We keep hearing the same thing from university labs and from the people who run robotics shows: they want a humanoid robot the size of a child, to try out their own walking and interaction software, and everything on offer is too big or a toy. I'd like us to build one. It should stand about 1.2 m tall, weigh no more than 35 kg so two people can lift it, and measure at most 550 mm across its hanging arms, to pass between benches. Give it 21 driven axes. It has to walk, turn, and push itself up on one leg from a right-angled knee bend. Each hand must hold 1 kg out at arm's length. No fingers needed, as users strap on their own things. It should see depth ahead, hear and speak.

It works indoors, on a 48 V system that stays under 60 V DC, for 1.5 hours of mixed use. The battery should change from outside in two minutes. Labs will hang it on a fall tether: allow for 1.9 kN when a line with 100 mm of slack catches it. The stop button must cut the drives even if one contact sticks. Customers should be able to replace a dead joint drive as a unit, without setting the joint's zero again. Silver, neatly covered, and no cable loops that a child's hand can catch.

Plan on 100 a year, in small lots. Parts and labour should come to about €12,000 each. We're a small machine shop, remember: I can pay for one hard tool on this product, not a row of them, and two fitters will do all the assembly.

# The design

**What the joints must carry**

I size at the 35 kg limit, 343 N, though the design figure is 26 kg.

- Knee at 90° on one leg: with a 300 mm thigh and a 285 mm shin the knee stands 207 mm off a load line from hip to ankle. About 31 kg rests on it: 31 × 9.81 × 0.207 = 63 Nm.
- Ankle, whole weight on the toe: 343 N × 0.158 m = 54 Nm. On the sole's edge: 343 × 0.043 = 15 Nm.
- Hip roll on one leg: 343 × 0.085 = 29 Nm.
- Shoulder, 1 kg held level at 396 mm: 3.9 Nm plus the arm.

**Decisions**

1. **Sharing out 21 axes.** Six in each leg, four in each arm and one in the waist. That leaves none for neck or wrists, so the camera turns with the waist.

2. **One drive construction, standing on the axes except at the ankles.** Each drive is a closed module with motor, 30:1 planetary gears, crossed-roller bearing, two encoders and driver board. Dowels clock both faces, to hold the joint's zero when a module is changed. Two fitters learn one build, and 2,100 near-identical units a year suit turned housings. That serves the price.

| Module | Count | Peak / rated, Nm | Where |
|---|---|---|---|
| Large, 80 × 62 mm | 8 | 70 / 25 | hips, knees |
| Medium, 68 × 59 | 5 | 35 / 11 | waist, ankles |
| Small, 56 × 48 | 4 | 18 / 6 | arm yaw, elbow |
| Long, 56 × 52 | 4 | 18 / 7 | shoulders |

 - Knee: 63 Nm needs the large module; the medium one gives half.
 - Hip pitch: a straight leg held level takes an estimated 24 Nm. Hip roll's 29 Nm exceeds the rating at 35 kg, so it is for steps, not for standing; at 26 kg it is 22 Nm.
 - Hip yaw: scuffing round on one foot takes about 343 × 0.8 × 0.07 = 19 Nm. Current is held to 35 Nm; the large module is there for its 205 Nm bearing, which carries the leg's bending.
 - Waist: the upper body, about 10 kg with its centre 0.2 m up, puts 20 Nm of tilt on a 178 Nm bearing if it lies level.
 - Elbow and arm yaw: 1 kg at 236 mm is 2.3 Nm plus the forearm, against 6.
 - Shoulder: 7 Nm less 3.9 leaves 3.1 for the arm. The small motor would leave 2.1, so the shoulders get an 11 mm stator stack instead of 7.

3. **Ankle drives in the calf.** A drive on the pitch axis would have to be a large one, at the far end of the leg, with a second for roll. Instead two medium drives sit in the shin and push the foot through 30 mm cranks and rods. Together they pitch it, with 2 × 35 × 34/30 = 79 Nm; against each other they roll it, with 2 × 35 × 14/30 = 33 Nm. Toward 30° toe-down the foot's lever shrinks to 20 mm and the pair gives about 57 Nm, just over 54.

4. **Shoulder pitch drives inside the chest.** This keeps the arms to about 475 mm. Outside the chest's 100 mm half width, each arm would move out 40 mm, making 555 mm: too wide.

5. **Frames that hold both ends.** Hip roll, knee, shoulder roll and elbow run in forks with an idler bearing opposite the output. Pelvis and leg frames are 7075-T6, but for the 6061 waist plate and the steel ankle crosses; torso and most arm frames are 6061-T6, which is cheaper. At the knee two hardened sleeves, 36 mm apart, carry the torque into the shin: 70 Nm / 0.036 m = 1.9 kN each, 66 MPa over 29 mm². The hip pitch axes cant 20° down outward from one pelvis block.

6. **A handle that is also the tether point.** A loop of 15 × 10 mm 6061 bar stands 24 mm deep in the shoulder beam. At 1.9 kN each leg bends with 950 N × 56 mm = 53 Nm, about 160 MPa.

7. **One hard tool, spent on the face.** The depth camera looks through the faceplate, which therefore needs an even, polished wall: smoked polycarbonate, moulded with 1.5° of draft and no bosses. But for the visor's insert, the shoulders' acetal rings and the sewn gaiters, every other cover is sintered PA12, mostly 2.4 mm thick and painted. Moulded covers would need a tool each.

8. **Thirteen cells.** Full, they reach 13 × 4.2 = 54.6 V. A chopper burns braking energy from 57.7 V up; fourteen cells would reach 58.8 V and set it off. 48 V × 7 Ah = 336 Wh, or 1.7 hours at an estimated 200 W. The pack slides in from behind on to a blade socket with floating contacts.

9. **Two switches in series.** Each contact of the stop button holds one transistor switch on, so either cuts all drives. The computer stays awake.

10. **Five cable chains.** One for each limb and one for the waist, each with 48 V and CAN in one jacket and its own fuse. They run from drive to drive through screwed plugs. A curved sheath at each knee feeds slack into the thigh; open rings and clips guide the shoulders' cables.

**Making**

- Frames: milled from plate or block, with cutter radii in inside corners; only the neck post is turned. Flat pieces need two set-ups, and one more for each edge that is drilled.
- Drive housings, flanges, shafts and cups: turned; all but the cups are then drilled or slotted on the mill.
- Covers, battery tray and head frame: sintered nylon, with bosses ending inside the wall.
- Handle: bent soft, heat-treated to T6, then drilled in a jig.
- Shoulder rings: turned acetal. Soles: cut rubber. Visor insert: polished resin. Gaiters: sewn cloth.
- Ankle rods: bright bar, threaded at both ends. Waist blocks: sawn from strip. Circuit boards: etched and populated.
- Bought: gear sets, bearings, motor parts, encoder magnets, rod ends, battery, computer, fans, camera, speakers, microphones, switches and plugs.

**Assembly and service**

1. Build and run in the drives, and store each output encoder's zero relative to its module's dowels.
2. Fit the waist drive, its plate and the front cover to the pelvis, then the hip drives, cowls and rear cover.
3. Build each leg from the hip bracket down, threading sleeve, ring and cables on the way. Bolt it to its hip drive and join the looms.
4. Bolt the torso floor, with battery sill and skirt, to the waist.
5. Build each arm on its side plate on the bench, then screw the plate to the floor.
6. Add shoulder beam, neck post and battery tray with its boards; then back and handle, chest, neck and head.
7. Insert the battery, close its door, zero the joints on a tether and try the stop circuit.

The stop and power switches have short leads, so they are plugged in with the back held 100 mm off.

**Check**

- Height about 1.2 m: met, 1,197 mm.
- Width 550 mm: met, about 475 mm with arms hanging.
- Mass 35 kg: met on estimate. The design figure is 26 kg, but adding up the links gives nearer 29.5 kg. Weigh the first one: at 29.5 kg, standing on one leg takes 24.6 of the hip roll's rated 25 Nm. That is too close to rely on: if it weighs more or runs hot, the roll drive needs a longer stator.
- 21 axes: met. Walking and turning: to be tested.
- One hard tool: not shown. The faceplate takes it, but harness plugs, motor leads and battery case are moulded too. Ask their suppliers whether they have the tools; where they don't, the part must be redrawn round a stock one.
- Silver, neatly covered: missed at the hip brackets and ankle rods, which stay in sight. Each ankle needs a sewn silver gaiter, and each hip one that is fixed to the bracket and slides on the pelvis, since pitch from −45° to 110° would wring it; try both through the joint's whole travel, and measure the roll drive's heat under the hip's.
- Rising on one leg: 63 Nm against 70 at the mass limit; to be tested. With the foot flat, the ankle's 40° falls short of the 46° or so that would put the hip above it, so the trunk must lean forward.
- 1 kg held level: to be tested. A 2.3 kg arm must have its centre of mass within 137 mm of the shoulder.
- 1.5 hours: to be tested; it rests on the 200 W.
- Under 60 V: met at rest, 54.6 V; hard braking to be tested.
- Battery in two minutes: to be timed. The door has two screws.
- Tether 1.9 kN: about 160 MPa in the bar, below 6061-T6's yield of at least 240; to be proof-loaded. First work out the beam's 3 mm socket roofs, against which the bar prises, and the waist bearing. The pull stands 112 mm behind its axis: 213 Nm against 178, before the trunk's inertia is counted. If that doesn't bring it under, the tether point must move forward. The pull grows with the robot's mass, so measure it on the first one.
- Stop with one stuck contact: met by the series switches; try it on every robot.
- Drive replaced as a unit, zero kept: to be tested. The dowels' holes are 0.1 mm wide of them, which at the elbow allows about 0.3° either way; if that proves too much, they must be reamed closer. Inner joints also mean stripping part of the limb.
- Depth view, hearing, speech: all fitted; the camera's view through the smoked face is to be tested.
- No cable loops to catch: missed at the hips, where a short loop crosses from pelvis to leg. The hip gaiters must close over it, so that a child's finger can't hook it.
- €12,000: not costed; parts and hours must be priced before release. The shared drive construction, untooled covers and 6061 upper frames serve it.
- Two fitters for 100 a year: not shown. Each has about a week for a robot and its 21 drives, so time the first lot.

Still open: there are no brakes, so it sinks without power. The driver boards lose their supply whenever the drives are cut, and must then short the motors' windings without it, to slow the sinking; how slow it gets, and whether the boards bear the current at full speed, is to be tested. It can still topple, so it must hang on the tether whenever someone stands where it could fall, at shows too. The people who run shows have yet to say whether they can work that way. The controller must keep the links apart, since the shoes meet when one leg rolls about 8° inward, and it must narrow ankle roll near the ends of pitch.

The model below still lacks the gaiters and the shorting of the windings. It can't be released without them.

design.py (build123d, millimetres) builds the pieces and their assembly, and ends with product, the parts list, where each made piece names the folder of its shop programs. Its other words: bodies: what moves as one, the first standing still; joins: how the copies of a body hold; joints: a tree, each at 0 in the pose drawn; loops: pins that close a linkage; couples: gears, screws, belts and cables; cables: drawn only; order: each copy with the way it comes from, and how far; show: about six seconds of the product at work; yearly: how many are made in a year; spec: the ratings, loads, sizes and flows of such a product; drives: what moves each axis; tools: tool points with their payload; balances: it walks, flies, swims or balances; tolerances: datums, sizes and fits that matter, by piece. Part 1 of 5:

FILE: design.py
"""A child-sized biped with 21 driven axes. X is forward, Y to its left, Z up."""

import functools
import math
from bisect import bisect
from collections import defaultdict, namedtuple
from itertools import accumulate

from build123d import *


# ---------------------------------------------------------------- Axes
LEG_Y = 85
ANKLE_X, ANKLE_Z, ANKLE_ROLL_Z = -3, 67, 52
KNEE_X, KNEE_Z = -13, 352
THIGH_RING_Z, RING_HEIGHT = 486, 8
HIP_ROLL_Z = 574
HIP_Y, HIP_Z, HIP_CANT = 75, 652, 20  # middle of the pitch drive's output face; its axis points out and down
DECK_Z = 721  # top of the pelvis block
SHOULDER_X, SHOULDER_Y, SHOULDER_Z = -18, 150, 929
ELBOW_DROP, ELBOW_AHEAD = 160, 10
WRIST_DROP, HAND_DROP, HAND_D = 202, 236, 63
ARM_SPREAD, ARM_TWIST, ELBOW_BEND = 8.5, 4, 7

# ---------------------------------------------------------------- Drive modules
# name, motor: the names of its geared end and of its motor end. d, length: envelope. proud: how far the output flange stands out of the housing. flange, pilot, circle, bolt: the output face.
# bearing: the crossed-roller bearing (bore, outside, width). lip: the housing before it. clamp: the screws that clamp its inner ring (size, length, circle). back: the carrier's rim behind that ring.
# ring, module, faces: the ring gear's outside, the teeth, and the widths of the output stage and of the first. rim: how far the shield reaches over the ring gear.
# stator: outside, bore, stack, end turns. pin: carrier pins. stub: journal at the rear, for an idler or as a pilot (diameter, length). tie: length of the tie screws.
Drive = namedtuple("Drive", "name motor d length proud flange pilot circle bolt bearing lip clamp back ring module faces rim stator pin stub tie rated peak speed")
LARGE = Drive("Large", "Large", 80, 62, 7, 58, 35, 50, 5, (50, 66, 8), 3.5, (4, 12, 25), 2, 66.5, 0.75, (7.5, 3), 3, (58, 36, 11, 2.5), 6, (25, 7), 35, 25, 70, 860)
MEDIUM = Drive("Medium", "Medium", 68, 59, 6, 44, 25, 36, 4, (30, 55, 10), 3.5, (3, 12, 16), 2, 55.4, 0.6, (6, 2.5), 3, (46, 28, 9, 2.5), 5, (25, 3), 35, 11, 35, 690)
SMALL = Drive("Small", "Small", 56, 48, 6, 34, 18, 27, 3, (30, 41, 5), 2.5, (3, 10, 10), 1.5, 42, 0.45, (5, 2), 2, (35, 19, 7, 2), 4, (20, 4), 30, 6, 18, 690)
LONG = SMALL._replace(motor="Long", length=52, stator=(35, 19, 11, 2), tie=35, rated=7)  # the shoulders hold arm and payload level: the small gears and board, with a longer motor
# Two planetary stages run in one ring gear: 6 to 1, then 5 to 1. Their flanks bear up to 810 MPa at the rated torque and 1300 at the peak.
# The motors' rotors run outside their stators; the air gaps carry up to 16 kPa at the rated torque and 48 at the peak.
Stage = namedtuple("Stage", "sun planets")  # the sun's teeth, and where the planets stand
RING_TEETH, FIRST_STAGE, OUTPUT_STAGE = 80, Stage(16, (30, 150, 270)), Stage(20, (45, 135, 225, 315))
MIDDLE_PLATE, END_PLAY, DRAW_UP = 1.4, 0.2, 0.3  # DRAW_UP: the gap that lets screws clamp a bearing's ring
CARRIER_STEP, CARRIER_BOSS, JOURNAL_WALL = 2, 5, 3  # the carrier fills the bearing's bore up to the step, so that its rim overhangs only the ring's face
DEDENDUM, TOOTH_RELIEF = 1.25, (0.3, 0.5)  # the shield is relieved under the planets: how far past the ring gear's root circle, and how deep
SLIP, BOND = 0.04, 0.025  # clearance of pilots, and of seats that take retaining compound
KNURL, PRESS, SEAT = 0.03, 0.02, 0.006  # interference of the knurled hubs, of bushes, and of bearing seats (k5, N7)
KEY_D, KEY_L, KEY_ANGLES, DOG_W, DOG_L = 4, 4, (0, 90, 180, 270), 2.5, 2.5  # round keys on each ring gear; dogs on each sun gear
SPIGOT, FLOOR, PILOT_HEIGHT, MOTOR_WALL, MOTOR_LIP, SHIELD_WEB, TIE_RECESS = 1.5, 3, 2.5, 7, 1.2, 2.2, 3.5
AIR_GAP, MAGNET_T, CUP_WEB, CUP_HUB, BOARD_ROOM = 0.4, 1.6, 1, (14, 3), 7  # BOARD_ROOM: from the rear face to the rotor
PIN_FIT, PIN_POSITION, DOWEL_D, DOWEL_L = 0.01, 0.02, 2.5, 8
DOWEL_ANGLE, FRONT_DOWEL, REAR_DOWEL = -30, 90, 12  # one dowel clocks the output and one the housing, so a changed module keeps the joint's zero
HEXAGON, REAR_ANGLES, TIE_ANGLES, PIN_ANGLES, CLAMP_ANGLES = range(0, 360, 60), (0, 50, 130, 180, 230, 310), (30, 150, 210, 330), (30, 150, 270), (90, 210, 330)
MOTOR_POLES = 28  # the rotor cups are the magnets' back iron, and are too thin for fewer
ROTOR_BEARING, SHAFT_BORE, SUN_STUB = (8, 16, 5), 3.5, (5.5, 6)  # 688
IDLER_BEARINGS = {25: (25, 37, 7), 20: (20, 27, 4)}  # 6805 and 6704
STEM_D, STEM_BUSH, ENCODER_RING, ROTOR_SENSOR_R = 3, (4.5, 3), (20, 1.5), 11  # just outside the ring its field turns in the sensor's plane: 32 mT radial, 37 tangential
BOARD_T, BOARD_PAD, BOARD_CIRCLE, BOARD_SEAT = 1.6, 0.5, 31, 0.8
Pin = namedtuple("Pin", "x y d hole")  # a socket's pin, and its plated hole in the board
BUS_SOCKET, PIN_TAIL, TAIL_POCKET = (14, 5.4, 9), 0.6, 1.5  # XT30(2+2), right-angled: 48 V and CAN. The pins' tails are cropped, and the housing's floor is pocketed under them
BUS_PINS = (Pin(-4.5, -3.4, 0.7, 1), Pin(-4.5, -1.4, 0.7, 1), Pin(-0.5, -2.2, 1.5, 1.9), Pin(4.5, -2.2, 1.5, 1.9))  # from the socket's back: signal pins 2 apart, power pins 5 apart
BUS_LIFT = BOARD_T + PIN_TAIL + 0.1  # the socket slides in with its pins over the board, drops by this, and is soldered from above
PLUG_HALF, PLUG_D, PLUG_OUT, PLUG_EAR, PLUG_STACK = 9, 6, 4.1, 8, 12  # its plug: a barrel across the socket, and an ear for the locking screw; the height of a stacking plug
PHASE_PLUG, PHASE_SOCKET_H, PHASE_PITCH = (11.4, 5.2), 7, 3.5  # MR30: the motor's three leads
PHASE_PINS = tuple(Pin(k * PHASE_PITCH, 0, 1.5, 1.9) for k in (-1, 0, 1))
SENSOR_SOCKET, SENSOR_AT, SENSOR_PITCH = (2.2, 3, 4.4), (-7.3, 1.6), 1.27  # beside the MR30: the two leads of the thermistor in the winding
SENSOR_PINS = tuple(Pin(0, s * SENSOR_PITCH / 2, 0.45, 0.7) for s in (1, -1))
LEG_CABLE, ARM_CABLE, WAIST_CABLE = 4.5, 3, 3.5

# ---------------------------------------------------------------- Skin
WALL, SEAM, FACET_BLEND = 2.4, 0.3, 8  # cover wall; joint between covers
# Rows: height, back, front, half width, fullness in front and behind (2 is an ellipse), place of the widest line.
SHOE_ROWS = ((6, -71, 155, 43, 3, 3, 40), (16, -71, 154, 43, 3, 3, 40), (27, -69, 150, 42, 2.9, 3, 38), (38, -65, 137, 40, 2.7, 3, 32),
             (48, -59, 117, 36, 2.5, 3, 25), (55, -53, 96, 31, 2.3, 2.9, 18), (60, -45, 73, 22, 2.2, 2.7, 12), (62, -32, 54, 10, 2, 2, 10))
SHIN_ROWS = ((88, -23, 49, 35, 3.4, 3.6, -10), (120, -24, 50, 38, 3.2, 3.6, -10), (138, -29, 50, 42, 3, 3.4, -10), (158, -52, 51, 47, 2.8, 3.6, -10), (182, -68, 52, 50, 2.7, 3.9, -10),
             (215, -68, 53, 51, 2.8, 3.6, -10), (255, -61, 53, 50, 3.1, 3.2, -10), (300, -51, 48, 48, 3, 3.3, -10), (334, -45, 44, 45, 3.1, 3.3, -10))
SHIN_FACET = ((42.5, 80), (45, 215), (38, 345))  # the flat strip down the front, seen from the side
THIGH_ROWS = ((369, -44, 38, 42, 3.4, 2.6, -4), (405, -47, 43, 45, 2.9, 2.5, -2), (445, -51, 49, 50, 2.3, 2.2, 0), (THIGH_RING_Z - RING_HEIGHT / 2 - 1, -54, 54, 54, 2, 2, 0))
HIP_SLEEVE_ROWS = ((THIGH_RING_Z + RING_HEIGHT / 2, -54, 54, 54, 2, 2, 0), (525, -53, 53, 51, 2.5, 2.5, 0), (570, -52, 52, 48, 3.4, 3.4, 0), (600, -50, 50, 47, 3.6, 3.6, 0), (616, -48, 48, 46, 3.6, 3.6, 0), (632, -44, 44, 45, 3.6, 3.6, 0))
PELVIS_ROWS = ((603, -12, 12, 58, 2.6, 2.6, 0), (607, -28, 28, 74, 2.8, 2.8, 0), (617, -45, 45, 86, 3, 3, 0), (632, -58, 58, 94, 3, 3, 0), (652, -64, 64, 99, 3, 3, 0),
               (672, -65, 65, 102, 2.7, 2.7, 0), (692, -63, 64, 101, 2.4, 2.4, 0), (710, -58, 59, 91, 2.4, 2.4, 0), (725, -51, 53, 75, 2.6, 2.6, 0))
TORSO_ROWS = ((738, -57, 70, 65, 2.8, 2.6, -8), (766, -68, 72, 77, 2.7, 2.7, -10), (804, -77, 80, 85, 2.6, 2.7, -12), (845, -84, 89, 91, 2.5, 2.6, -13), (895, -90, 96, 98, 2.5, 2.6, -15),
              (930, -90, 87, 100, 2.5, 2.7, -16), (955, -86, 68, 98, 2.4, 2.7, -18), (972, -81, 48, 91, 2.2, 2.6, -20), (985, -75, 34, 73, 2, 2.3, -22),
              (996, -66, 26, 49, 2, 2, -20), (1007, -53, 23, 34, 2, 2, -14), (1022, -42, 21, 30, 2, 2, -10), (1044, -40, 20, 29, 2, 2, -10))
CHEST_FACET = ((66, 730), (68, 768), (83, 843), (95, 910), (100, 1050))  # the flat shield down the chest
HEAD_ROWS = ((1005, 38, 66, 11, 2, 2, 52), (1010, 8, 80, 27, 2, 2, 46), (1020, -20, 90, 41, 2.1, 2, 38), (1039, -39, 99, 56, 2.2, 2, 30), (1060, -57, 105, 67, 2.2, 2.1, 24),
             (1086, -73, 108, 75, 2.2, 2.2, 18), (1117, -80, 107, 78, 2.2, 2.2, 14), (1140, -77, 101, 75, 2.2, 2.2, 11), (1162, -67, 86, 66, 2.1, 2.1, 8),
             (1177, -53, 67, 54, 2, 2, 6), (1188, -36, 48, 39, 2, 2, 6), (1195, -16, 28, 21, 2, 2, 6), (1197, -1, 13, 7, 2, 2, 6))
# From the shoulder's roll axis down the upper arm
ARM_SLEEVE_ROWS = ((-71, -42, 42, 41, 2, 2, 0), (-48, -46, 45, 41, 2.6, 2.6, 0), (-20, -48, 47, 40, 3.2, 3.2, 0), (6, -46, 46, 39, 3.3, 3.3, 0), (22, -43, 43, 38, 3.3, 3.3, 0), (38, -38.5, 38.5, 37, 3.3, 3.3, 0))
UPPER_ARM_ROWS = ((-202, 4, 16, 32, 4, 4, 10), (-196, -12, 32, 34, 4, 4, 10), (-182, -26, 46, 36, 4, 4, 10), (-160, -32, 52, 38, 4, 4, 10), (-140, -36, 48, 40, 3.4, 3.2, 6),
                  (-120, -40, 41, 41, 2.6, 2.4, 0), (-100, -42, 41, 41, 2.1, 2.1, 0), (-80.5, -42, 42, 41, 2, 2, 0))
ARMPIT = ((0, -22, 36), (0, 10, 29))  # the circles round which the sleeve's inner notch runs: it clears the shoulder ring with the arm rolled inward
DOME_R, DOME_EDGE_R, DOME_HALF, DOME_ROOT = 45, 37, 28.7, -38  # a barrel about the roll axis; its top runs on to the chest
# From the elbow down the forearm
FOREARM_ROWS = ((-WRIST_DROP, -28, 28, 28, 2, 2, 0), (-160, -35, 30, 32, 2.1, 2.1, -2), (-110, -45, 33, 37, 2.4, 2.3, -6), (-60, -53, 37, 41, 2.9, 2.6, -10), (-35, -51, 38, 40, 3.2, 2.8, -9), (-10, -40, 37, 35, 3.4, 3, -4))


# ================================================================ Modelling features
ADD, CUT, KEEP = Mode.ADD, Mode.SUBTRACT, Mode.INTERSECT
FAR = 300
SKETCH_PLANES = {"x": (Plane.YZ, (1, 0, 0)), "y": (Plane.XZ, (0, 1, 0)), "z": (Plane.XY, (0, 0, 1))}


def polar(radius, degrees):
    return radius * math.cos(math.radians(degrees)), radius * math.sin(math.radians(degrees))


def facing(point, way, across=None):
    """A place whose Z points that way."""
    return Plane(point, x_dir=across, z_dir=way).location


def disc(d, u=0, v=0):
    return Face(Wire.make_circle(d / 2, Plane((u, v, 0))))


def closed(bends):
    """A face from bends (start, middle, end), joined by straight lines."""
    edges = []
    for (a, middle, b), (c, _, _) in zip(bends, bends[1:] + bends[:1]):
        if (b - a).length > 1e-6:
            edges.append(Edge.make_three_point_arc(a, middle, b))
        if (c - b).length > 1e-6:
            edges.append(Edge.make_line(b, c))
    return Face(Wire(edges))


def outline(*corners):
    """A polygon through corners (u, v), or (u, v, radius) where it is rounded."""
    points, bends = [Vector(*c[:2]) for c in corners], []
    for k, (corner, p) in enumerate(zip(corners, points)):
        radius = corner[2] if len(corner) > 2 else 0
        a, b = (points[k - 1] - p).normalized(), (points[(k + 1) % len(points)] - p).normalized()
        half = math.radians(a.get_angle(b)) / 2
        reach = radius / math.tan(half)
        bends.append((p + a * reach, p + (a + b).normalized() * (radius / math.sin(half) - radius) if radius else p, p + b * reach))
    return closed(bends)


def oblong(u0, u1, v0, v1, radius=0):
    return outline((u0, v0, radius), (u1, v0, radius), (u1, v1, radius), (u0, v1, radius))


def belt(*wheels):
    """The outline of a belt laid anticlockwise round circles (u, v, radius); a negative radius is a hollow."""
    normals = [math.atan2(b[1] - a[1], b[0] - a[0]) - math.acos((a[2] - b[2]) / math.dist(a[:2], b[:2])) for a, b in zip(wheels, wheels[1:] + wheels[:1])]
    bends = []
    for k, (u, v, r) in enumerate(wheels):
        start = normals[k - 1]
        sweep = (normals[k] - start) % math.tau if r >= 0 else -((start - normals[k]) % math.tau)
        bends.append(tuple(Vector(u + r * math.cos(start + sweep * t), v + r * math.sin(start + sweep * t)) for t in (0, 0.5, 1)))
    return closed(bends)


def arc_slot(radius, width, start, end):
    """A slot with round ends along a circle, anticlockwise from one angle to the other."""
    def tip(angle, way):
        return Vector(polar(radius, angle)) + Vector(polar(width / 2, angle + way * 90))

    outer, inner = ([Vector(polar(r, a)) for a in (start, (start + end) / 2, end)] for r in (radius + width / 2, radius - width / 2))
    return closed([outer, (outer[2], tip(end, 1), inner[2]), inner[::-1], (inner[0], tip(start, -1), outer[0])])


def prism(axis, sketch, start, end):
    """A sketch drawn out along x (it shows y, z), y (x, z) or z (x, y)."""
    plane, way = SKETCH_PLANES[axis]
    return Solid.extrude(sketch.moved(Pos(Vector(way) * start) * plane.location), Vector(way) * (end - start))


def pad(axis, sketch, start, end, mode=ADD):
    plane, way = SKETCH_PLANES[axis]
    extrude(sketch.moved(Pos(Vector(way) * start) * plane.location), amount=end - start, dir=way, mode=mode)


def spun(profile):
    """A profile of (radius, z) turned about Z."""
    return Solid.revolve(outline(*profile).moved(Plane.XZ.location), 360, Axis.Z)


def turn(profile, mode=ADD):
    revolve(outline(*profile).moved(Plane.XZ.location), Axis.Z, mode=mode)


def tube_profile(bore, d, z0, z1):
    return [(bore / 2, z0), (d / 2, z0), (d / 2, z1), (bore / 2, z1)]


def ring_profile(bore, d, z0, z1, edge=0.3):
    """A tube with its outer edges chamfered."""
    return [(bore / 2, z0), (d / 2 - edge, z0), (d / 2, z0 + edge), (d / 2, z1 - edge), (d / 2 - edge, z1), (bore / 2, z1)]


def pattern(places, profile, mode=CUT):
    """One turned feature at each place."""
    feature = spun(profile)
    add([feature.moved(place) for place in places], mode=mode)


def drill(places, d, depth):
    pattern(places, tube_profile(0, d, -depth, 0))


def bore(place, d, depth, lead=0.5):
    """A seat with its lead-in chamfer."""
    pattern([place], [(0, 0), (d / 2 + lead, 0), (d / 2, -lead), (d / 2, -depth), (0, -depth)])


def circle_of(place, pitch_d, angles, z=0):
    return [place * Pos(*polar(pitch_d / 2, a), z) for a in angles]


# Screws in metal are class 12.9 and go in with threadlocker; dowels go in with retaining compound.
# Metric screws: pitch, clearance hole, counterbore, head diameter and height, key.
Thread = namedtuple("Thread", "pitch clear recess head height key")
METRIC = {2: Thread(0.4, 2.4, 4.4, 3.8, 2, 1.5), 3: Thread(0.5, 3.4, 6, 5.5, 3, 2.5), 4: Thread(0.7, 4.5, 7.6, 7, 4, 3), 5: Thread(0.8, 5.5, 9.2, 8.5, 5, 4), 6: Thread(1, 6.6, 11, 10, 6, 5)}
TAPPING_D, TAPPING_PILOT, BOSS_D = 2.9, 2.3, 10.5
# A set of screws: where their heads bear (Z out of the work), size, length, and how much they clamp.
Screws = namedtuple("Screws", "seats size length grip")


def screws(points, way, size, length, grip):
    return Screws([facing(p, way) for p in points], size, length, grip)


def clearance(screws, recess=0, depth=None):
    """Their clearance holes, counterbored for the heads where recess is given."""
    thread = METRIC[round(screws.size)]
    head = [(0, recess), (thread.recess / 2, recess), (thread.recess / 2, 0)] if recess else [(0, 0)]
    depth = depth or screws.grip
    pattern(screws.seats, [*head, (thread.clear / 2, 0), (thread.clear / 2, -depth), (0, -depth)])


def tap(places, size, depth, through=False, flat=False):
    """Tapped holes; a blind one has its drilled run-out, which ends in the drill's point or flat."""
    pitch = METRIC[size].pitch
    core, floor = (size - pitch) / 2, depth + 1.6 * pitch
    run_out = [(0, -depth)] if through else [(core, -depth), (core, -floor), (0, -floor - (0 if flat else core * math.tan(math.radians(20))))]
    pattern(places, [(0, 0), (size / 2, 0), (size / 2, -depth), *run_out])


def mouths(screws):
    """Of the threads or inserts that they go into."""
    return [seat * Pos(0, 0, -screws.grip) for seat in screws.seats]


def tapped(screws, through=None, flat=False):
    """The holes that they screw into: blind, or through a wall of that thickness."""
    depth = screws.length - screws.grip + 1.5 * METRIC[round(screws.size)].pitch
    if screws.size == TAPPING_D:
        drill(mouths(screws), TAPPING_PILOT, depth + 0.5)
    else:
        tap(mouths(screws), screws.size, through or depth, bool(through), flat)


def posts(screws, start, end, d=BOSS_D):
    """Bosses on the screws' axes, measured from the heads' seats outward."""
    post = spun(tube_profile(0, d, start, end))
    return [post.moved(seat) for seat in screws.seats]


def through_rows(rows, count):
    """Rows at even steps, on curves that pass through the given ones and never overshoot them."""
    steps = [math.hypot(b[0] - a[0], max(abs(v - u) for u, v in zip(a[1:4], b[1:4]))) for a, b in zip(rows, rows[1:])]
    rates = [[(v - u) / h for u, v in zip(a, b)] for a, b, h in zip(rows, rows[1:], steps)]
    slopes = [rates[0], *([2 * p * q / (p + q) if p * q > 0 else 0 for p, q in zip(a, b)] for a, b in zip(rates, rates[1:])), rates[-1]]
    out = []
    for i in range(count):
        s, k = i * sum(steps) / (count - 1), 0
        while k < len(steps) - 1 and s > steps[k]:
            s, k = s - steps[k], k + 1
        t, h = s / steps[k], steps[k]
        out.append([(1 + 2 * t) * (1 - t) ** 2 * a + t * (1 - t) ** 2 * h * p + t * t * (3 - 2 * t) * b + t * t * (t - 1) * h * q for a, b, p, q in zip(rows[k], rows[k + 1], slopes[k], slopes[k + 1])])
    return out


def section(z, back, front, half, full_front, full_back, widest, count=12):
    """Evenly spaced points round one row, anticlockwise from its rear left quarter."""
    fine = []
    for k in range(241):
        c, s = polar(1, k * 180 / 240)
        power, reach = (2 / full_front, front - widest) if c > 0 else (2 / full_back, back - widest)
        fine.append(Vector(widest + reach * abs(c) ** power, half * abs(s) ** power, z))
    run = [0, *accumulate((b - a).length for a, b in zip(fine, fine[1:]))]
    spots = [(bisect(run, s := run[-1] * k / count) - 1, s) for k in range(1, count)]
    left = [fine[i] + (fine[i + 1] - fine[i]) * ((s - run[i]) / (run[i + 1] - run[i])) for i, s in spots]
    points = [Vector(front, 0, z), *left, Vector(back, 0, z), *(Vector(p.X, -p.Y, z) for p in reversed(left))]
    return points[count - 3:] + points[:count - 3]


def oval(*row):
    """One row's outline, as a sketch."""
    points = section(0, *row)
    return Face(Wire([Edge.make_spline(points, periodic=True, parameters=list(range(len(points) + 1)))]))


@functools.cache
def skin(rows, inset=0, shut=(False, False)):
    """The smooth solid through rows, or the one that lies inset within it; shut says which of its two ends are closed."""
    grid = [section(*row) for row in through_rows(rows, min(2 * len(rows) - 1, 21))]
    wires = []
    for i, ring in enumerate(grid):
        below, above = grid[max(i - 1, 0)], grid[min(i + 1, len(grid) - 1)]
        points = [p - (ring[(k + 1) % len(ring)] - ring[k - 1]).cross(above[k] - below[k]).normalized() * inset for k, p in enumerate(ring)]
        if inset and i in (0, len(grid) - 1):
            inward = inset if shut[i > 0] else -0.5
            level = ring[0].Z + (-inward if i else inward)
            if not shut[i > 0]:
                along = [b - a for a, b in zip(below, above)]
                points = [p + a * ((level - p.Z) / a.Z) for p, a in zip(points, along)]
            points = [Vector(p.X, p.Y, level) for p in points]
        wires.append(Wire([Edge.make_spline(points, periodic=True, parameters=list(range(len(points) + 1)))]))
    return Solid.make_loft(wires)


def behind(curve, inset=0):
    """All that lies behind a curve of (x, z), seen from the side."""
    points = [Vector(x - inset, z) for x, z in curve]
    corners = [points[-1], Vector(-FAR, points[-1].Y), Vector(-FAR, points[0].Y), points[0]]
    return prism("y", Face(Wire([Edge.make_spline(points), *(Edge.make_line(a, b) for a, b in zip(corners, corners[1:]))])), -FAR, FAR)


def faceted(body, curve, inset):
    """A skin with a flat down its front; outside, the flat's edges are blended."""
    body = (body & behind(curve, inset)).solid()
    flat = body.faces().filter_by(GeomType.EXTRUSION)[0]
    return body if inset else body.fillet(FACET_BLEND, [edge for edge in flat.edges() if edge.bounding_box().size.Z > 1])


# ================================================================ Standard parts
def make_screw(size, length):
    """ISO 4762 socket cap screw."""
    thread = METRIC[size]
    with BuildPart() as screw:
        turn([(0, -length), (size / 2, -length), (size / 2, 0), (thread.head / 2, 0), (thread.head / 2, thread.height), (0, thread.height)])
        pad("z", outline(*(polar(thread.key / math.sqrt(3), a) for a in HEXAGON)), thread.height * 0.45, thread.height, CUT)
    return screw.part


BUTTON_HEADS = {4: (7.6, 2.2, 2.5), 6: (10.5, 3.3, 4)}  # diameter, height, key
SUNK_HEAD = (6.72, 1.86, 2)  # of M3


def make_button_screw(size, length):
    """ISO 7380."""
    d, height, key = BUTTON_HEADS[size]
    with BuildPart() as screw:
        turn([(0, -length), (size / 2, -length), (size / 2, 0), (d / 2, 0), (d / 2, 0.15 * height), (0.4 * d, 0.67 * height), (0.62 * key, height), (0, height)])
        pad("z", outline(*(polar(key / math.sqrt(3), a) for a in HEXAGON)), 0.36 * height, height, CUT)
    return screw.part


def make_sunk_screw(length):
    """ISO 10642 M3."""
    d, height, key = SUNK_HEAD
    with BuildPart() as screw:
        turn([(0, -length), (1.5, -length), (1.5, -height), (d / 2, 0), (0, 0)])
        pad("z", outline(*(polar(key / math.sqrt(3), a) for a in HEXAGON)), -1.1, 0, CUT)
    return screw.part


def make_tapping_screw(length):
    with BuildPart() as screw:
        turn([(0, -length), (0.3, -length), (TAPPING_D / 2, 2.3 - length), (TAPPING_D / 2, 0), (2.75, 0), (2.75, 1.4), (1.8, 2.4), (0, 2.4)])
        for w, h in ((1.4, 0.35), (0.35, 1.4)):
            pad("z", oblong(-w, w, -h, h), 1.1, 2.4, CUT)
    return screw.part


def make_nut(size, flats, height):
    with BuildPart() as nut:
        pad("z", outline(*(polar(flats / math.sqrt(3), a) for a in HEXAGON)), 0, height)
        pad("z", disc(size), 0, height, CUT)
    return nut.part


def make_shoulder_screw():
    """ISO 7379: a ground shoulder 6 x 40, and M5."""
    with BuildPart() as screw:
        turn([(0, -49.5), (2, -49.5), (2.5, -49), (2.5, -40), (2.99, -40), (2.99, 0), (5, 0), (5, 4), (4.5, 4.5), (0, 4.5)])
        pad("z", outline(*(polar(3 / math.sqrt(3), a) for a in HEXAGON)), 2, 4.5, CUT)
    return screw.part


def make_lock_nut():
    """ISO 7040 M5."""
    with BuildPart() as nut:
        pad("z", outline(*(polar(8 / math.sqrt(3), a) for a in HEXAGON)), 0, 4.7)
        turn([(0, 4.7), (3.75, 4.7), (3.2, 6.2), (0, 6.2)])
        pad("z", disc(5), 0, 6.2, CUT)
    return nut.part


def make_ring(hole, d, height):
    """A plain washer, sleeve or bush."""
    with BuildPart() as ring:
        turn(tube_profile(hole, d, 0, height))
    return ring.part


def make_set_screw(length):
    """ISO 4026 M4."""
    with BuildPart() as screw:
        turn([(0, -length), (1.5, -length), (2, 0.5 - length), (2, 0), (0, 0)])
        pad("z", outline(*(polar(2 / math.sqrt(3), a) for a in HEXAGON)), -1.5, 0, CUT)
    return screw.part


def make_pin(d, length):
    with BuildPart() as pin:
        turn([(0, 0), (d * 0.4, 0), (d / 2, d / 10), (d / 2, length - d / 10), (d * 0.4, length), (0, length)])
    return pin.part


RING_EDGE = 0.2  # the chamfer of a bearing's rings


def race_d(bearing):
    """Where a bearing's inner ring ends."""
    return bearing[0] + 0.32 * (bearing[1] - bearing[0])


def make_inner_ring(bearing):
    with BuildPart() as ring:
        inner, r, w = bearing[0] / 2, race_d(bearing) / 2, bearing[2]
        turn([(inner, RING_EDGE), (inner + RING_EDGE, 0), (r, 0), (r, w), (inner + RING_EDGE, w), (inner, w - RING_EDGE)])
    return ring.part


def make_outer_ring(bearing):
    """The outer ring with its rolling elements and seals."""
    inner, r, w = race_d(bearing) / 2 + 0.05, bearing[1] / 2, bearing[2]
    land = r - 0.16 * (bearing[1] - bearing[0])
    with BuildPart() as ring:
        turn([(inner, 0.3), (land, 0.3), (land, 0), (r - RING_EDGE, 0), (r, RING_EDGE), (r, w - RING_EDGE), (r - RING_EDGE, w), (land, w), (land, w - 0.3), (inner, w - 0.3)])
    return ring.part


# ================================================================ Drive modules
# The output face is z = 0 and the module lies below it; its socket points along +Y. On the robot a module is changed whole, with its board.
FLIP = Rot(180, 0, 0)


def mounted(point, way, socket):
    """The place of a drive whose output looks one way and whose socket looks another."""
    return facing(point, way, Vector(socket).cross(Vector(way)))


def bearing_top(size):
    return -size.proud - size.lip


def gear_top(size):
    return bearing_top(size) - size.bearing[2]


def pocket_floor(size):
    """In the flange, over the carrier's boss."""
    return gear_top(size) + CARRIER_BOSS + DRAW_UP


def middle_plate(size):
    """Under and top side of the first stage's carrier."""
    top = gear_top(size) - size.back - size.faces[0] - 2 * END_PLAY
    return top - MIDDLE_PLATE, top


def gear_floor(size):
    return middle_plate(size)[0] - size.faces[1]


def shield_rim(size):
    """Its back and its front."""
    return gear_floor(size) - SHIELD_WEB, gear_floor(size) + size.rim


def housing_end(size):
    """The gear housing stops short of the shield: the tie screws clamp the bearing's outer ring through the ring gear."""
    return shield_rim(size)[1] + DRAW_UP


def motor_bore(size):
    return size.d - 2 * MOTOR_WALL


def rotor_end(size):
    return BOARD_ROOM - size.length


def rotor_bearing_end(size):
    return rotor_end(size) + CUP_HUB[1] + 0.5


def stack_span(size):
    top = gear_floor(size) - SHIELD_WEB - 0.5 - size.stator[3]
    return top - size.stator[2], top


def board_top(size):
    return FLOOR + BOARD_PAD + BOARD_T - size.length


def ratio(stage):
    return 1 + RING_TEETH // stage.sun


def rim_screws(size, face=Location()):
    """They hold the housing to a mounting ring round the output flange."""
    return Screws(circle_of(face, size.d - 8, HEXAGON, -4), 3, 8, size.proud - 4)


def rear_screws(size, face=Location(), grip=8):
    """They hold the housing by its rear face."""
    return Screws(circle_of(face * Pos(0, 0, -size.length) * FLIP, size.d - 8, REAR_ANGLES, grip), 3, (grip + 6) // 2 * 2, grip)


def output_screws(size, face=Location(), grip=5):
    return Screws(circle_of(face, size.circle, HEXAGON, grip), size.bolt, grip + size.bolt + 2, grip)


def dowel_place(size, face=Location()):
    return circle_of(face, size.circle, [DOWEL_ANGLE])[0]


def front_dowel(size, face=Location()):
    return circle_of(face, size.d - 8, [FRONT_DOWEL], -size.proud)[0]


def rear_dowel(size, face=Location()):
    return circle_of(face * Pos(0, 0, -size.length) * FLIP, size.d - 8, [REAR_DOWEL])[0]


def tie_screws(size, face=Location()):
    grip = housing_end(size) + size.length - TIE_RECESS
    return Screws(circle_of(face * Pos(0, 0, housing_end(size)) * FLIP, size.d - 8, TIE_ANGLES, grip), 3, size.tie, grip)


def carrier_screws(size, face=Location()):
    """Thread sealant under their heads keeps the grease in."""
    thread, length, circle = size.clamp
    return Screws(circle_of(face, circle, CLAMP_ANGLES, pocket_floor(size) + 5), thread, length, 5 + DRAW_UP)


def board_screws(size, face=Location()):
    return Screws(circle_of(face, BOARD_CIRCLE, (0, 180), board_top(size)), 2, 5, BOARD_PAD + BOARD_T)


def socket_place(size):
    """The mouth of the bus socket: X round the housing, Y to the rear."""
    return facing((0, size.d / 2 - 1, FLOOR + BUS_SOCKET[1] / 2 - size.length), (0, 1, 0), (1, 0, 0))


def plug_screw(mouth=Location(), stack=0):
    return Screws([mouth * Pos(0, -PLUG_EAR, 3 + stack)], 3, 8 + stack, 3 + stack)


def phase_place(size):
    """The motor's socket stands on a tab of the board, in a notch of the housing's wall."""
    return Pos(0, -(motor_bore(size) + PHASE_PLUG[1]) / 2, board_top(size))


def sensor_place(size):
    return phase_place(size) * Pos(*SENSOR_AT)


def front_mount(size, face, turns=(0,)):
    """In a link: the pilot bore, screw seats and dowel hole of a mounting ring. turns: the ways in which a drive may stand in it."""
    bore(face * Pos(0, 0, -size.proud) * FLIP, size.d - 16, size.proud - 1, 0.3)
    clearance(rim_screws(size, face), 3)
    drill([front_dowel(size, face * Rot(0, 0, a)) * FLIP for a in turns], DOWEL_D + 0.1, size.proud - 1)


def rear_pilot(size):
    return size.stub[0] + SEAT + SLIP


def rear_mount(size, face, thickness, grip, recess=0):
    """In a link: the pilot bore for a drive's rear journal, a relief for its shoulder and the tips of its board's screws, and the holes for screws and dowel."""
    rear = face * Pos(0, 0, -size.length)
    drill([rear], BOARD_CIRCLE + 3, 1.5)
    bore(rear * Pos(0, 0, -1.5), rear_pilot(size), thickness - 1.5)
    clearance(rear_screws(size, face, grip), recess)
    drill([rear_dowel(size, face) * FLIP], DOWEL_D + 0.1, thickness)


def output_mount(size, face, thickness, grip):
    """In a link: the pilot bore, the dowel's hole and the screw seats for a drive's output flange."""
    drill([dowel_place(size, face) * FLIP], DOWEL_D + 0.1, thickness)
    bore(face * FLIP, size.pilot, thickness)
    clearance(output_screws(size, face, grip), thickness - grip)


def dowel_seats(*places):
    drill(places, DOWEL_D, DOWEL_L / 2 + 0.6)


def idler_place(size, face):
    """Of the idler bearing on a drive's rear journal."""
    return face * Pos(0, 0, -size.length - 1) * FLIP


def idler_seat(size, face, thickness):
    _, d, width = IDLER_BEARINGS[size.stub[0]]
    bore(idler_place(size, face) * FLIP, d - SEAT, width)
    drill([idler_place(size, face) * FLIP], d - 3, thickness)


def gear_housing_profile(size):
    r, pilot, seal, seat, top = size.d / 2, (size.d - 16 - SLIP) / 2, size.flange / 2 + 2, (size.bearing[1] - SEAT) / 2, SPIGOT - size.proud
    gear, step, end = (size.ring + SLIP) / 2, gear_top(size) + DRAW_UP, housing_end(size)
    return [(seal, top), (pilot - 0.3, top), (pilot, top - 0.3), (pilot, -size.proud), (r - 0.5, -size.proud), (r, -size.proud - 0.5), (r, end), (gear + 0.4, end), (gear, end + 0.4),
            (gear, step), *([(seat + 0.2, step)] if gear > seat + 0.5 else []), (seat, step + 0.4), (seat, bearing_top(size)), (seal - 1, bearing_top(size)), (seal - 1, top - 3), (seal, top - 3)]


def ring_keys(size, z):
    """The ring gear slides in; its keys carry the torque into the gear housing and the shield."""
    return circle_of(Pos(0, 0, z), size.ring + 1, KEY_ANGLES)


def make_gear_housing(size):
    with BuildPart() as housing:
        turn(gear_housing_profile(size))
        drill([key * FLIP for key in ring_keys(size, housing_end(size))], KEY_D + 0.05, KEY_L + 0.5)
        tapped(rim_screws(size))
        tapped(tie_screws(size))
        dowel_seats(front_dowel(size))
    return housing.part


def flange_profile(size):
    r, pilot, journal, shoulder, end = size.flange / 2, (size.pilot - SLIP) / 2, (size.bearing[0] + SEAT) / 2, bearing_top(size), gear_top(size) + CARRIER_STEP + DRAW_UP
    land, pocket, floor = round(race_d(size.bearing) / 2 - 0.3, 1), size.bearing[0] / 2 - JOURNAL_WALL, pocket_floor(size)
    return [(0, PILOT_HEIGHT), (pilot - 0.5, PILOT_HEIGHT), (pilot, PILOT_HEIGHT - 0.5), (pilot, 0), (r - 0.3, 0), (r, -0.3), (r, shoulder + 0.5), (land, shoulder + 0.5),
            (land, shoulder), (journal, shoulder), (journal, end + 0.5), (journal - 0.5, end), (pocket + 0.5, end), (pocket, end + 0.5), (pocket, floor), (0, floor)]


def carrier_pins(size):
    return [place * FLIP for place in circle_of(Location(), size.bearing[0] / 2, PIN_ANGLES, pocket_floor(size))]


def make_output_flange(size):
    with BuildPart() as flange:
        turn(flange_profile(size))
        tapped(output_screws(size), flat=True)  # a drill's point would leave only a skin on the bearing's shoulder
        dowel_seats(dowel_place(size))
        drill(carrier_pins(size), size.pin + PIN_FIT, 4.6)
        clearance(carrier_screws(size), PILOT_HEIGHT - pocket_floor(size) - 5)
    return flange.part


def shield_profile(size):
    _, d, width = ROTOR_BEARING
    (back, front), floor, end, shoulder = shield_rim(size), gear_floor(size), rotor_bearing_end(size), stack_span(size)[1]
    gear, pilot, hub, seat = (size.ring + SLIP) / 2, (size.d - SLIP) / 2 - MOTOR_LIP, (size.stator[1] - BOND) / 2, (d + BOND) / 2
    roots, relief, step = round((RING_TEETH / 2 + DEDENDUM) * size.module + TOOTH_RELIEF[0], 1), floor - TOOTH_RELIEF[1], back + MOTOR_LIP + 0.2
    return [(gear + 0.3, front), (size.d / 2, front), (size.d / 2, step), (pilot, step), (pilot, back + 0.3), (pilot - 0.3, back), (hub + 1.5, back), (hub + 1.5, shoulder), (hub, shoulder),
            (hub, end + 0.3), (hub - 0.3, end), (seat + 0.3, end), (seat, end + 0.3), (seat, end + 2 * width), (seat - 1, end + 2 * width), (seat - 1, relief), (roots, relief),
            (roots, floor), (gear, floor), (gear, front - 0.3)]


def stator_peg(size):
    """It clocks the stator, so that the motor's plug meets its socket."""
    return Pos(3, phase_place(size).position.Y - 0.8, shield_rim(size)[0]) * FLIP


def make_shield(size):
    """The motor housing's wall presses its flat back straight on to the ring gear. Its hub carries the stator outside and both rotor bearings inside."""
    with BuildPart() as shield:
        turn(shield_profile(size))
        drill(ring_keys(size, shield_rim(size)[1]), KEY_D + 0.05, size.rim)
        clearance(tie_screws(size))
        drill([stator_peg(size)], 1.6, SHIELD_WEB + size.rim)
    return shield.part


def motor_housing_profile(size):
    r, room, top, rear, board = size.d / 2, motor_bore(size) / 2, shield_rim(size)[0], -size.length, board_top(size)
    stub, end, lip, edge = (size.stub[0] + SEAT) / 2, rear - 1 - size.stub[1], r - MOTOR_LIP, 0.5
    return [(lip, top + MOTOR_LIP), (r, top + MOTOR_LIP), (r, rear + edge), (r - edge, rear), (stub + 1, rear), (stub + 1, rear - 1), (stub, rear - 1), (stub, end + 0.5), (stub - 0.5, end),
            (stub - 3, end), (stub - 3, rear), (0, rear), (0, rear + FLOOR), (room - BOARD_SEAT, rear + FLOOR), (room - BOARD_SEAT, board), (room, board), (room, top), (lip, top)]


def phase_notch(size, radius=2.7, reach=8):
    """Round the motor's two sockets, and in from them by reach."""
    half, middle, (x, y) = PHASE_PITCH - 0.2, phase_place(size).position.Y, tuple(sensor_place(size).position)[:2]
    inner = [(half, middle + reach, radius), (x, middle + reach, radius)] if reach else []
    return belt((-half, middle - 0.1, radius), (half, middle - 0.1, radius), *inner, (x, y, radius))


def bus_pocket(size):
    """Under the bus socket's pins."""
    half = BUS_SOCKET[0] / 2
    return oblong(-half, half + 0.4, board_flat(size) - 5.2, board_flat(size) + 0.8, 2.7)


def make_motor_housing(size):
    (width, height, length), floor = BUS_SOCKET, FLOOR - size.length
    ear = socket_place(size) * Pos(0, -PLUG_EAR)
    with BuildPart() as housing:
        turn(motor_housing_profile(size))
        clearance(tie_screws(size), TIE_RECESS)
        tapped(rear_screws(size))
        dowel_seats(rear_dowel(size))
        tapped(board_screws(size), through=FLOOR)
        pad("z", phase_notch(size), floor, shield_rim(size)[0], CUT)
        for pocket in (phase_notch(size, reach=0), bus_pocket(size)):
            pad("z", pocket, floor - TAIL_POCKET, floor, CUT)
        pad("y", oblong(-(width + 0.1) / 2, (width + 0.1) / 2, floor, floor + height + BUS_LIFT + 0.1, 2.2), size.d / 2 - length - 2, size.d / 2, CUT)
        drill([ear * Pos(0, 0, 1)], 8, 1)
        tapped(plug_screw(socket_place(size)), through=MOTOR_WALL - 0.5)
    return housing.part


def shaft_collar(size):
    """From the front bearing up to the sun gear."""
    return rotor_bearing_end(size) + 2 * ROTOR_BEARING[2], gear_floor(size) - END_PLAY


def rotor_shaft_profile(size):
    """The step at its rear end is knurled for the cup, and holds the stem's bush."""
    d, end, (collar, top) = ROTOR_BEARING[0], rotor_end(size), shaft_collar(size)
    r, step, stub, hole, bush, hub = (d + SEAT) / 2, (d - 1 + KNURL) / 2, SUN_STUB[0] / 2, SHAFT_BORE / 2, STEM_BUSH[0] / 2, end + CUP_HUB[1]
    return [(stub, top), (r + 1, top), (r + 1, collar), (r, collar), (r, hub), (step, hub), (step, end + 0.3), (step - 0.3, end),
            (bush, end), (bush, end + STEM_BUSH[1] + 2), (hole, end + STEM_BUSH[1] + 2), (hole, top - SUN_STUB[1] - 1), (stub, top - SUN_STUB[1] - 1)]


def make_rotor_shaft(size):
    top, d = shaft_collar(size)[1], ROTOR_BEARING[0]
    with BuildPart() as shaft:
        turn(rotor_shaft_profile(size))
        pad("z", oblong(-d, d, -DOG_W / 2, DOG_W / 2), top - DOG_L, top, CUT)
    return shaft.part


def magnet_ring(size):
    """Bore, outside, low and top end."""
    low, top = stack_span(size)
    return size.stator[0] + 2 * AIR_GAP, size.stator[0] + 2 * (AIR_GAP + MAGNET_T), low - 0.5, top + 0.5


def rotor_cup_profile(size):
    _, outside, low, top = magnet_ring(size)
    r, seat, hole, end = motor_bore(size) / 2 - 0.5, (outside + SLIP) / 2, (ROTOR_BEARING[0] - 1) / 2, rotor_end(size)
    hub, web = (CUP_HUB[0] - SLIP) / 2, end + CUP_HUB[1]
    return [(seat + 0.3, top), (r, top), (r, web - CUP_WEB), (hub, web - CUP_WEB), (hub, end), (hole, end), (hole, web), (seat - 0.6, web), (seat - 0.6, low), (seat, low), (seat, top - 0.3)]


def make_rotor_cup(size):
    with BuildPart() as cup:
        turn(rotor_cup_profile(size))
    return cup.part


def make_magnet_ring(size):
    with BuildPart() as ring:
        turn(tube_profile(*magnet_ring(size)))
    return ring.part


def phase_outline(inset=0):
    """Keyed by one bevelled corner."""
    w, h = PHASE_PLUG[0] / 2 - inset, PHASE_PLUG[1] / 2 - inset
    return outline((-w, -h, h - 0.1), (w, -h, h - 0.1), (w, 0), (w - h, h), (-w, h, h - 0.1))


def make_stator(size):
    """Its three leads, and the two of the thermistor in its winding, lie in a moulded arm, which passes over the cup's rim and ends in their plug."""
    (d, hole, _, ends), (low, top), web, socket = size.stator, stack_span(size), shield_rim(size)[0], phase_place(size)
    r, inner, mouth, y = d / 2, hole / 2, socket.position.Z + PHASE_SOCKET_H + 0.3, socket.position.Y
    (width, length, height), (u, v, base) = SENSOR_SOCKET, sensor_place(size).position
    with BuildPart() as stator:
        turn([(inner, low), (inner + 2, low), (inner + 2, low - ends), (r - 1, low - ends), (r - 1, low), (r, low), (r, top), (r - 1, top),
              (r - 1, top + ends), (inner + 2, top + ends), (inner + 2, top), (inner, top)])
        pad("z", oblong(-3, 3, y, 3 - r), web - 1.5, web)
        pad("z", phase_outline().moved(Pos(0, y)), mouth, web)
        pad("z", phase_outline(0.7).moved(Pos(0, y)), mouth - 5, mouth)
        pad("z", oblong(u - width / 2, -PHASE_PITCH, v - length / 2, v + length / 2 - 0.6), mouth, web)
        pad("z", oblong(-width / 2, width / 2, -length / 2, length / 2 - 0.6).moved(Pos(u, v)), base + height + 0.3, mouth)
        pattern([sensor_place(size) * Pos(pin.x, pin.y, height) for pin in SENSOR_PINS], tube_profile(0, 0.4, -2.7, 0.3), ADD)
        pattern([stator_peg(size)], tube_profile(0, 1.5, -2, 0), ADD)
    return stator.part


def pin_tails(pins):
    for pin in pins:
        pad("z", disc(pin.d, pin.x, pin.y), -BOARD_T - PIN_TAIL, 0)


def make_phase_socket():
    with BuildPart() as socket:
        pad("z", phase_outline(), 0, PHASE_SOCKET_H)
        pad("z", phase_outline(0.6), PHASE_SOCKET_H - 5.5, PHASE_SOCKET_H, CUT)
        pin_tails(PHASE_PINS)
    return socket.part


def make_sensor_socket():
    width, length, height = SENSOR_SOCKET
    with BuildPart() as socket:
        pad("z", oblong(-width / 2, width / 2, -length / 2, length / 2), 0, height)
        drill([Pos(pin.x, pin.y, height) for pin in SENSOR_PINS], 0.6, 3.2)
        pin_tails(SENSOR_PINS)
    return socket.part


def make_seal(size):
    """Drawn free: its lip is pressed back 0.3 by the flange and its rim 0.08 by the housing."""
    r, top = size.flange / 2, SPIGOT - size.proud
    with BuildPart() as seal:
        turn([(r + 2.08, top), (r + 0.6, top), (r - 0.3, top - 1.5), (r - 0.3, top - 2), (r + 0.6, top - 3), (r + 2.08, top - 3)])
    return seal.part

def make_ring_gear(size):
    """All gears are drawn at their pitch circles."""
    with BuildPart() as ring:
        turn(ring_profile(RING_TEETH * size.module, size.ring, gear_floor(size), gear_top(size), 0.2))
        pattern(ring_keys(size, 0), tube_profile(0, KEY_D, gear_floor(size) + 0.2, housing_end(size) + KEY_L), ADD)
    return ring.part


def planets(size, stage, low, top):
    sun, ring = stage.sun * size.module, RING_TEETH * size.module
    pattern(circle_of(Location(), (ring + sun) / 2, stage.planets), tube_profile(0, (ring - sun) / 2 - 0.2, low, top), ADD)


def make_carrier(size):
    """The output carrier with its four planets. Its step fills the back of the bearing's bore, its rim clamps the inner ring, and three pins, set in retaining compound, drive the flange."""
    top, face, back, step = pocket_floor(size) - DRAW_UP, gear_top(size), gear_top(size) - size.back, gear_top(size) + CARRIER_STEP
    hole, journal = (STEM_D + BOND) / 2, (size.bearing[0] - SLIP) / 2
    boss, r = journal - JOURNAL_WALL, min(race_d(size.bearing) / 2, size.bearing[0] / 2 + 2.5)
    with BuildPart() as carrier:
        turn([(hole, top), (boss, top), (boss, step + 0.4), (boss + 0.4, step), (journal - 0.3, step), (journal, step - 0.3), (journal, face), (r, face), (r, back), (hole, back)])
        pattern(carrier_pins(size), tube_profile(0, size.pin - SLIP, -4, DRAW_UP), ADD)
        planets(size, OUTPUT_STAGE, middle_plate(size)[1] + END_PLAY, back)
        drill(mouths(carrier_screws(size)), size.clamp[0], top - back)
    return carrier.part


def make_middle_carrier(size):
    """It floats between the stages, with the first stage's three planets under it and the output stage's sun on top."""
    (low, top), hole, sun = middle_plate(size), SHAFT_BORE / 2, OUTPUT_STAGE.sun * size.module / 2
    r, end = (RING_TEETH - 12) * size.module / 2, top + END_PLAY + size.faces[0]
    with BuildPart() as carrier:
        turn([(hole, low), (r, low), (r, top), (sun, top), (sun, end), (hole, end)])
        planets(size, FIRST_STAGE, gear_floor(size) - END_PLAY, low)
    return carrier.part


def make_sun(size):
    """Two dogs under it lie in the rotor shaft's slot."""
    d, low, stub = FIRST_STAGE.sun * size.module, shaft_collar(size)[1], (SUN_STUB[0] - BOND) / 2
    top, end = low + size.faces[1], low - SUN_STUB[1]
    with BuildPart() as sun:
        turn([(0, top), (d / 2, top), (d / 2, low), (stub, low), (stub, end), (0, end)])
        pad("z", oblong(-d, d, (SLIP - DOG_W) / 2, (DOG_W - SLIP) / 2) & disc(min(d, ROTOR_BEARING[0] + 2)), low - DOG_L + 0.1, low)
        pad("z", disc(SHAFT_BORE), end, top, CUT)
    return sun.part


def stem_length(size):
    return pocket_floor(size) - DRAW_UP - rotor_end(size)


def make_output_magnet(size):
    """Its ground stem is bonded right through the carrier, on the bench, and runs in a bush in the rotor shaft; the magnet on its end stands 1 over the board's sensor."""
    top = pocket_floor(size) - DRAW_UP
    with BuildPart() as magnet:
        turn(tube_profile(0, STEM_D, top - stem_length(size), top))
    return magnet.part


def board_radius(size):
    return motor_bore(size) / 2 - BOARD_SEAT - 0.2


def board_flat(size):
    """Where the bus socket lies against the board's edge."""
    return size.d / 2 - 1 - BUS_SOCKET[2]


def board_pins(size):
    """Of the bus socket, the motor's socket and the thermistor's, in the board's plane."""
    origins = (Vector(0, board_flat(size)), phase_place(size).position, sensor_place(size).position)
    return [[pin._replace(x=origin.X + pin.x, y=origin.Y + pin.y) for pin in pins] for origin, pins in zip(origins, (BUS_PINS, PHASE_PINS, SENSOR_PINS))]


def board_disc(size, thickness):
    pad("z", disc(2 * board_radius(size)), 0, thickness)
    pad("z", oblong(-size.d, size.d, board_flat(size), size.d), 0, thickness, CUT)
    drill(circle_of(Pos(0, 0, thickness), BOARD_CIRCLE, (0, 180)), 2.2, thickness)


def make_driver_board(size):
    with BuildPart() as board:
        board_disc(size, BOARD_T)
        pad("z", phase_notch(size, 2.5), 0, BOARD_T)
        fillet(board.edges().filter_by(Axis.Z).filter_by(lambda e: e.center().Y < -5 and abs(math.hypot(*tuple(e.center())[:2]) - board_radius(size)) < 0.01), 0.5)
        for pins in board_pins(size):
            for pin in pins:
                drill([Pos(pin.x, pin.y, BOARD_T)], pin.hole, BOARD_T)
    return board.part


def make_thermal_pad(size):
    with BuildPart() as cushion:
        board_disc(size, BOARD_PAD)
        pad("z", bus_pocket(size), 0, BOARD_PAD, CUT)
    return cushion.part


def mouth_outline(inset=0):
    """Keyed by one square corner."""
    w, h = BUS_SOCKET[0] / 2 - 0.7 - inset, BUS_SOCKET[1] / 2 - 0.7 - inset
    return outline((-w, -h, 0.5), (w, -h, h - 0.1), (w, h, h - 0.1), (-w, h, h - 0.1))


def make_socket():
    """Its pins reach in from its back, and bend down through the board."""
    width, height, length = BUS_SOCKET
    board = height / 2 - BOARD_PAD - BOARD_T
    with BuildPart() as socket:
        pad("z", oblong(-width / 2, width / 2, -height / 2, height / 2, 2.2), -length, 0)
        pad("z", mouth_outline(), -7, 0, CUT)
        for pin in BUS_PINS:
            pad("z", oblong(pin.x - pin.d / 2 - 0.05, pin.x + pin.d / 2 + 0.05, board - pin.d, board), pin.y - pin.d / 2 - 0.05 - length, -length)
            pad("y", disc(pin.d, pin.x, pin.y - length), board, board + BOARD_T + PIN_TAIL)
    return socket.part


def make_plug():
    """Moulded on to the harness: the chain runs through its barrel, with a relief at each end, and only this drive's current passes its contacts. Its head closes the housing's window."""
    width, height, _ = BUS_SOCKET
    r, foot = PLUG_D / 2, PLUG_OUT - PLUG_D / 2
    with BuildPart() as plug:
        pad("z", mouth_outline(0.03), -6.5, 0)
        pad("z", oblong(0.3 - width / 2, width / 2 - 0.3, 0.3 - height / 2 - BUS_LIFT, height / 2 - 0.3, 2), 0, PLUG_OUT)
        add(spun(tube_profile(0, PLUG_D, -PLUG_HALF, PLUG_HALF)).moved(facing((0, 0, PLUG_OUT), (1, 0, 0))))
        pad("z", oblong(-r, r, -PLUG_EAR, 0), foot, plug_screw().grip)
        pad("z", disc(7, 0, -PLUG_EAR), 0, plug_screw().grip)
        clearance(plug_screw())
    return plug.part


def make_stacking_plug():
    """Where two looms meet: the next one's plug goes into a socket in its back, and one screw holds both."""
    width, height, _ = BUS_SOCKET
    with BuildPart() as plug:
        add(make_plug())
        pad("z", oblong(-width / 2, width / 2, -height / 2, height / 2, 2.2), PLUG_OUT - 1, PLUG_STACK)
        pad("z", belt((0, -PLUG_EAR, 3.5), (0, -height / 2, 2.5)), plug_screw().grip, PLUG_STACK)
        pad("z", mouth_outline(), PLUG_STACK - 7, PLUG_STACK, CUT)
        clearance(plug_screw(stack=PLUG_STACK))
    return plug.part


# ================================================================ Leg frames, about the leg's centre line on the floor
X, Y, Z = Vector(1, 0, 0), Vector(0, 1, 0), Vector(0, 0, 1)
SIDES = {"Left": 1, "Right": -1}

# ---------------------------------------------------------------- Foot
SOLE_T, PLATE_T = 6, 4
PLATE_TOP = SOLE_T + PLATE_T
CROSS, CROSS_PIN, PIN_THREAD, BUSH_D = 12, (8, 35), (5, 8), 10  # half the cross's span; its pins, and the thread in their ends; seats for the bushes
FOOT_PIN, FOOT_PIN_D, WASHER = (31, 14, 48), 6, (6.4, 12, 1.6)  # centre of a rod's lower ball; both balls sit on a shoulder screw in a reamed hole
SEAT_SCREWS = screws([(x, y, SOLE_T) for x in (-17, 12) for y in (-15.5, 15.5)], -Z, 4, 10, PLATE_T)
SHOE_SCREWS = screws([(-56, 0, SOLE_T), (63, -13, SOLE_T), (63, 13, SOLE_T), (130, 0, SOLE_T)], -Z, TAPPING_D, 13, PLATE_T)
SET_SCREWS = {6: facing((ANKLE_X - 10, 0, ANKLE_Z), -X), 4: facing((ANKLE_X, 8, ANKLE_ROLL_Z), Y)}  # M4, by their lengths; they lock the cross's pins


def make_sole():
    with BuildPart() as sole:
        pad("z", oval(*SHOE_ROWS[0][1:]), 0, SOLE_T)
        for group in (SEAT_SCREWS, SHOE_SCREWS):
            drill([seat * FLIP for seat in group.seats], 9, SOLE_T)
    return sole.part


def make_foot_plate():
    """Two ribs carry the whole robot on its toe."""
    with BuildPart() as plate:
        pad("z", outline((-65, -26, 22), (30, -39, 200), (147, -27, 24), (147, 27, 24), (30, 39, 200), (-65, 26, 22)), SOLE_T, PLATE_TOP)
        for s in (1, -1):
            pad("z", oblong(-42, 120, s * 20.5, s * 25.5, 2), PLATE_TOP, PLATE_TOP + 6)
            pad("z", oblong(-26, 80, s * 20.5, s * 25.5, 2), PLATE_TOP + 6, PLATE_TOP + 12)
        pad("z", oblong(74, 118, -15, 15, 9), SOLE_T, PLATE_TOP, CUT)
        pad("z", oblong(30, 53, -15, 15, 9), SOLE_T, PLATE_TOP, CUT)
        clearance(SEAT_SCREWS)
        clearance(SHOE_SCREWS)
    return plate.part
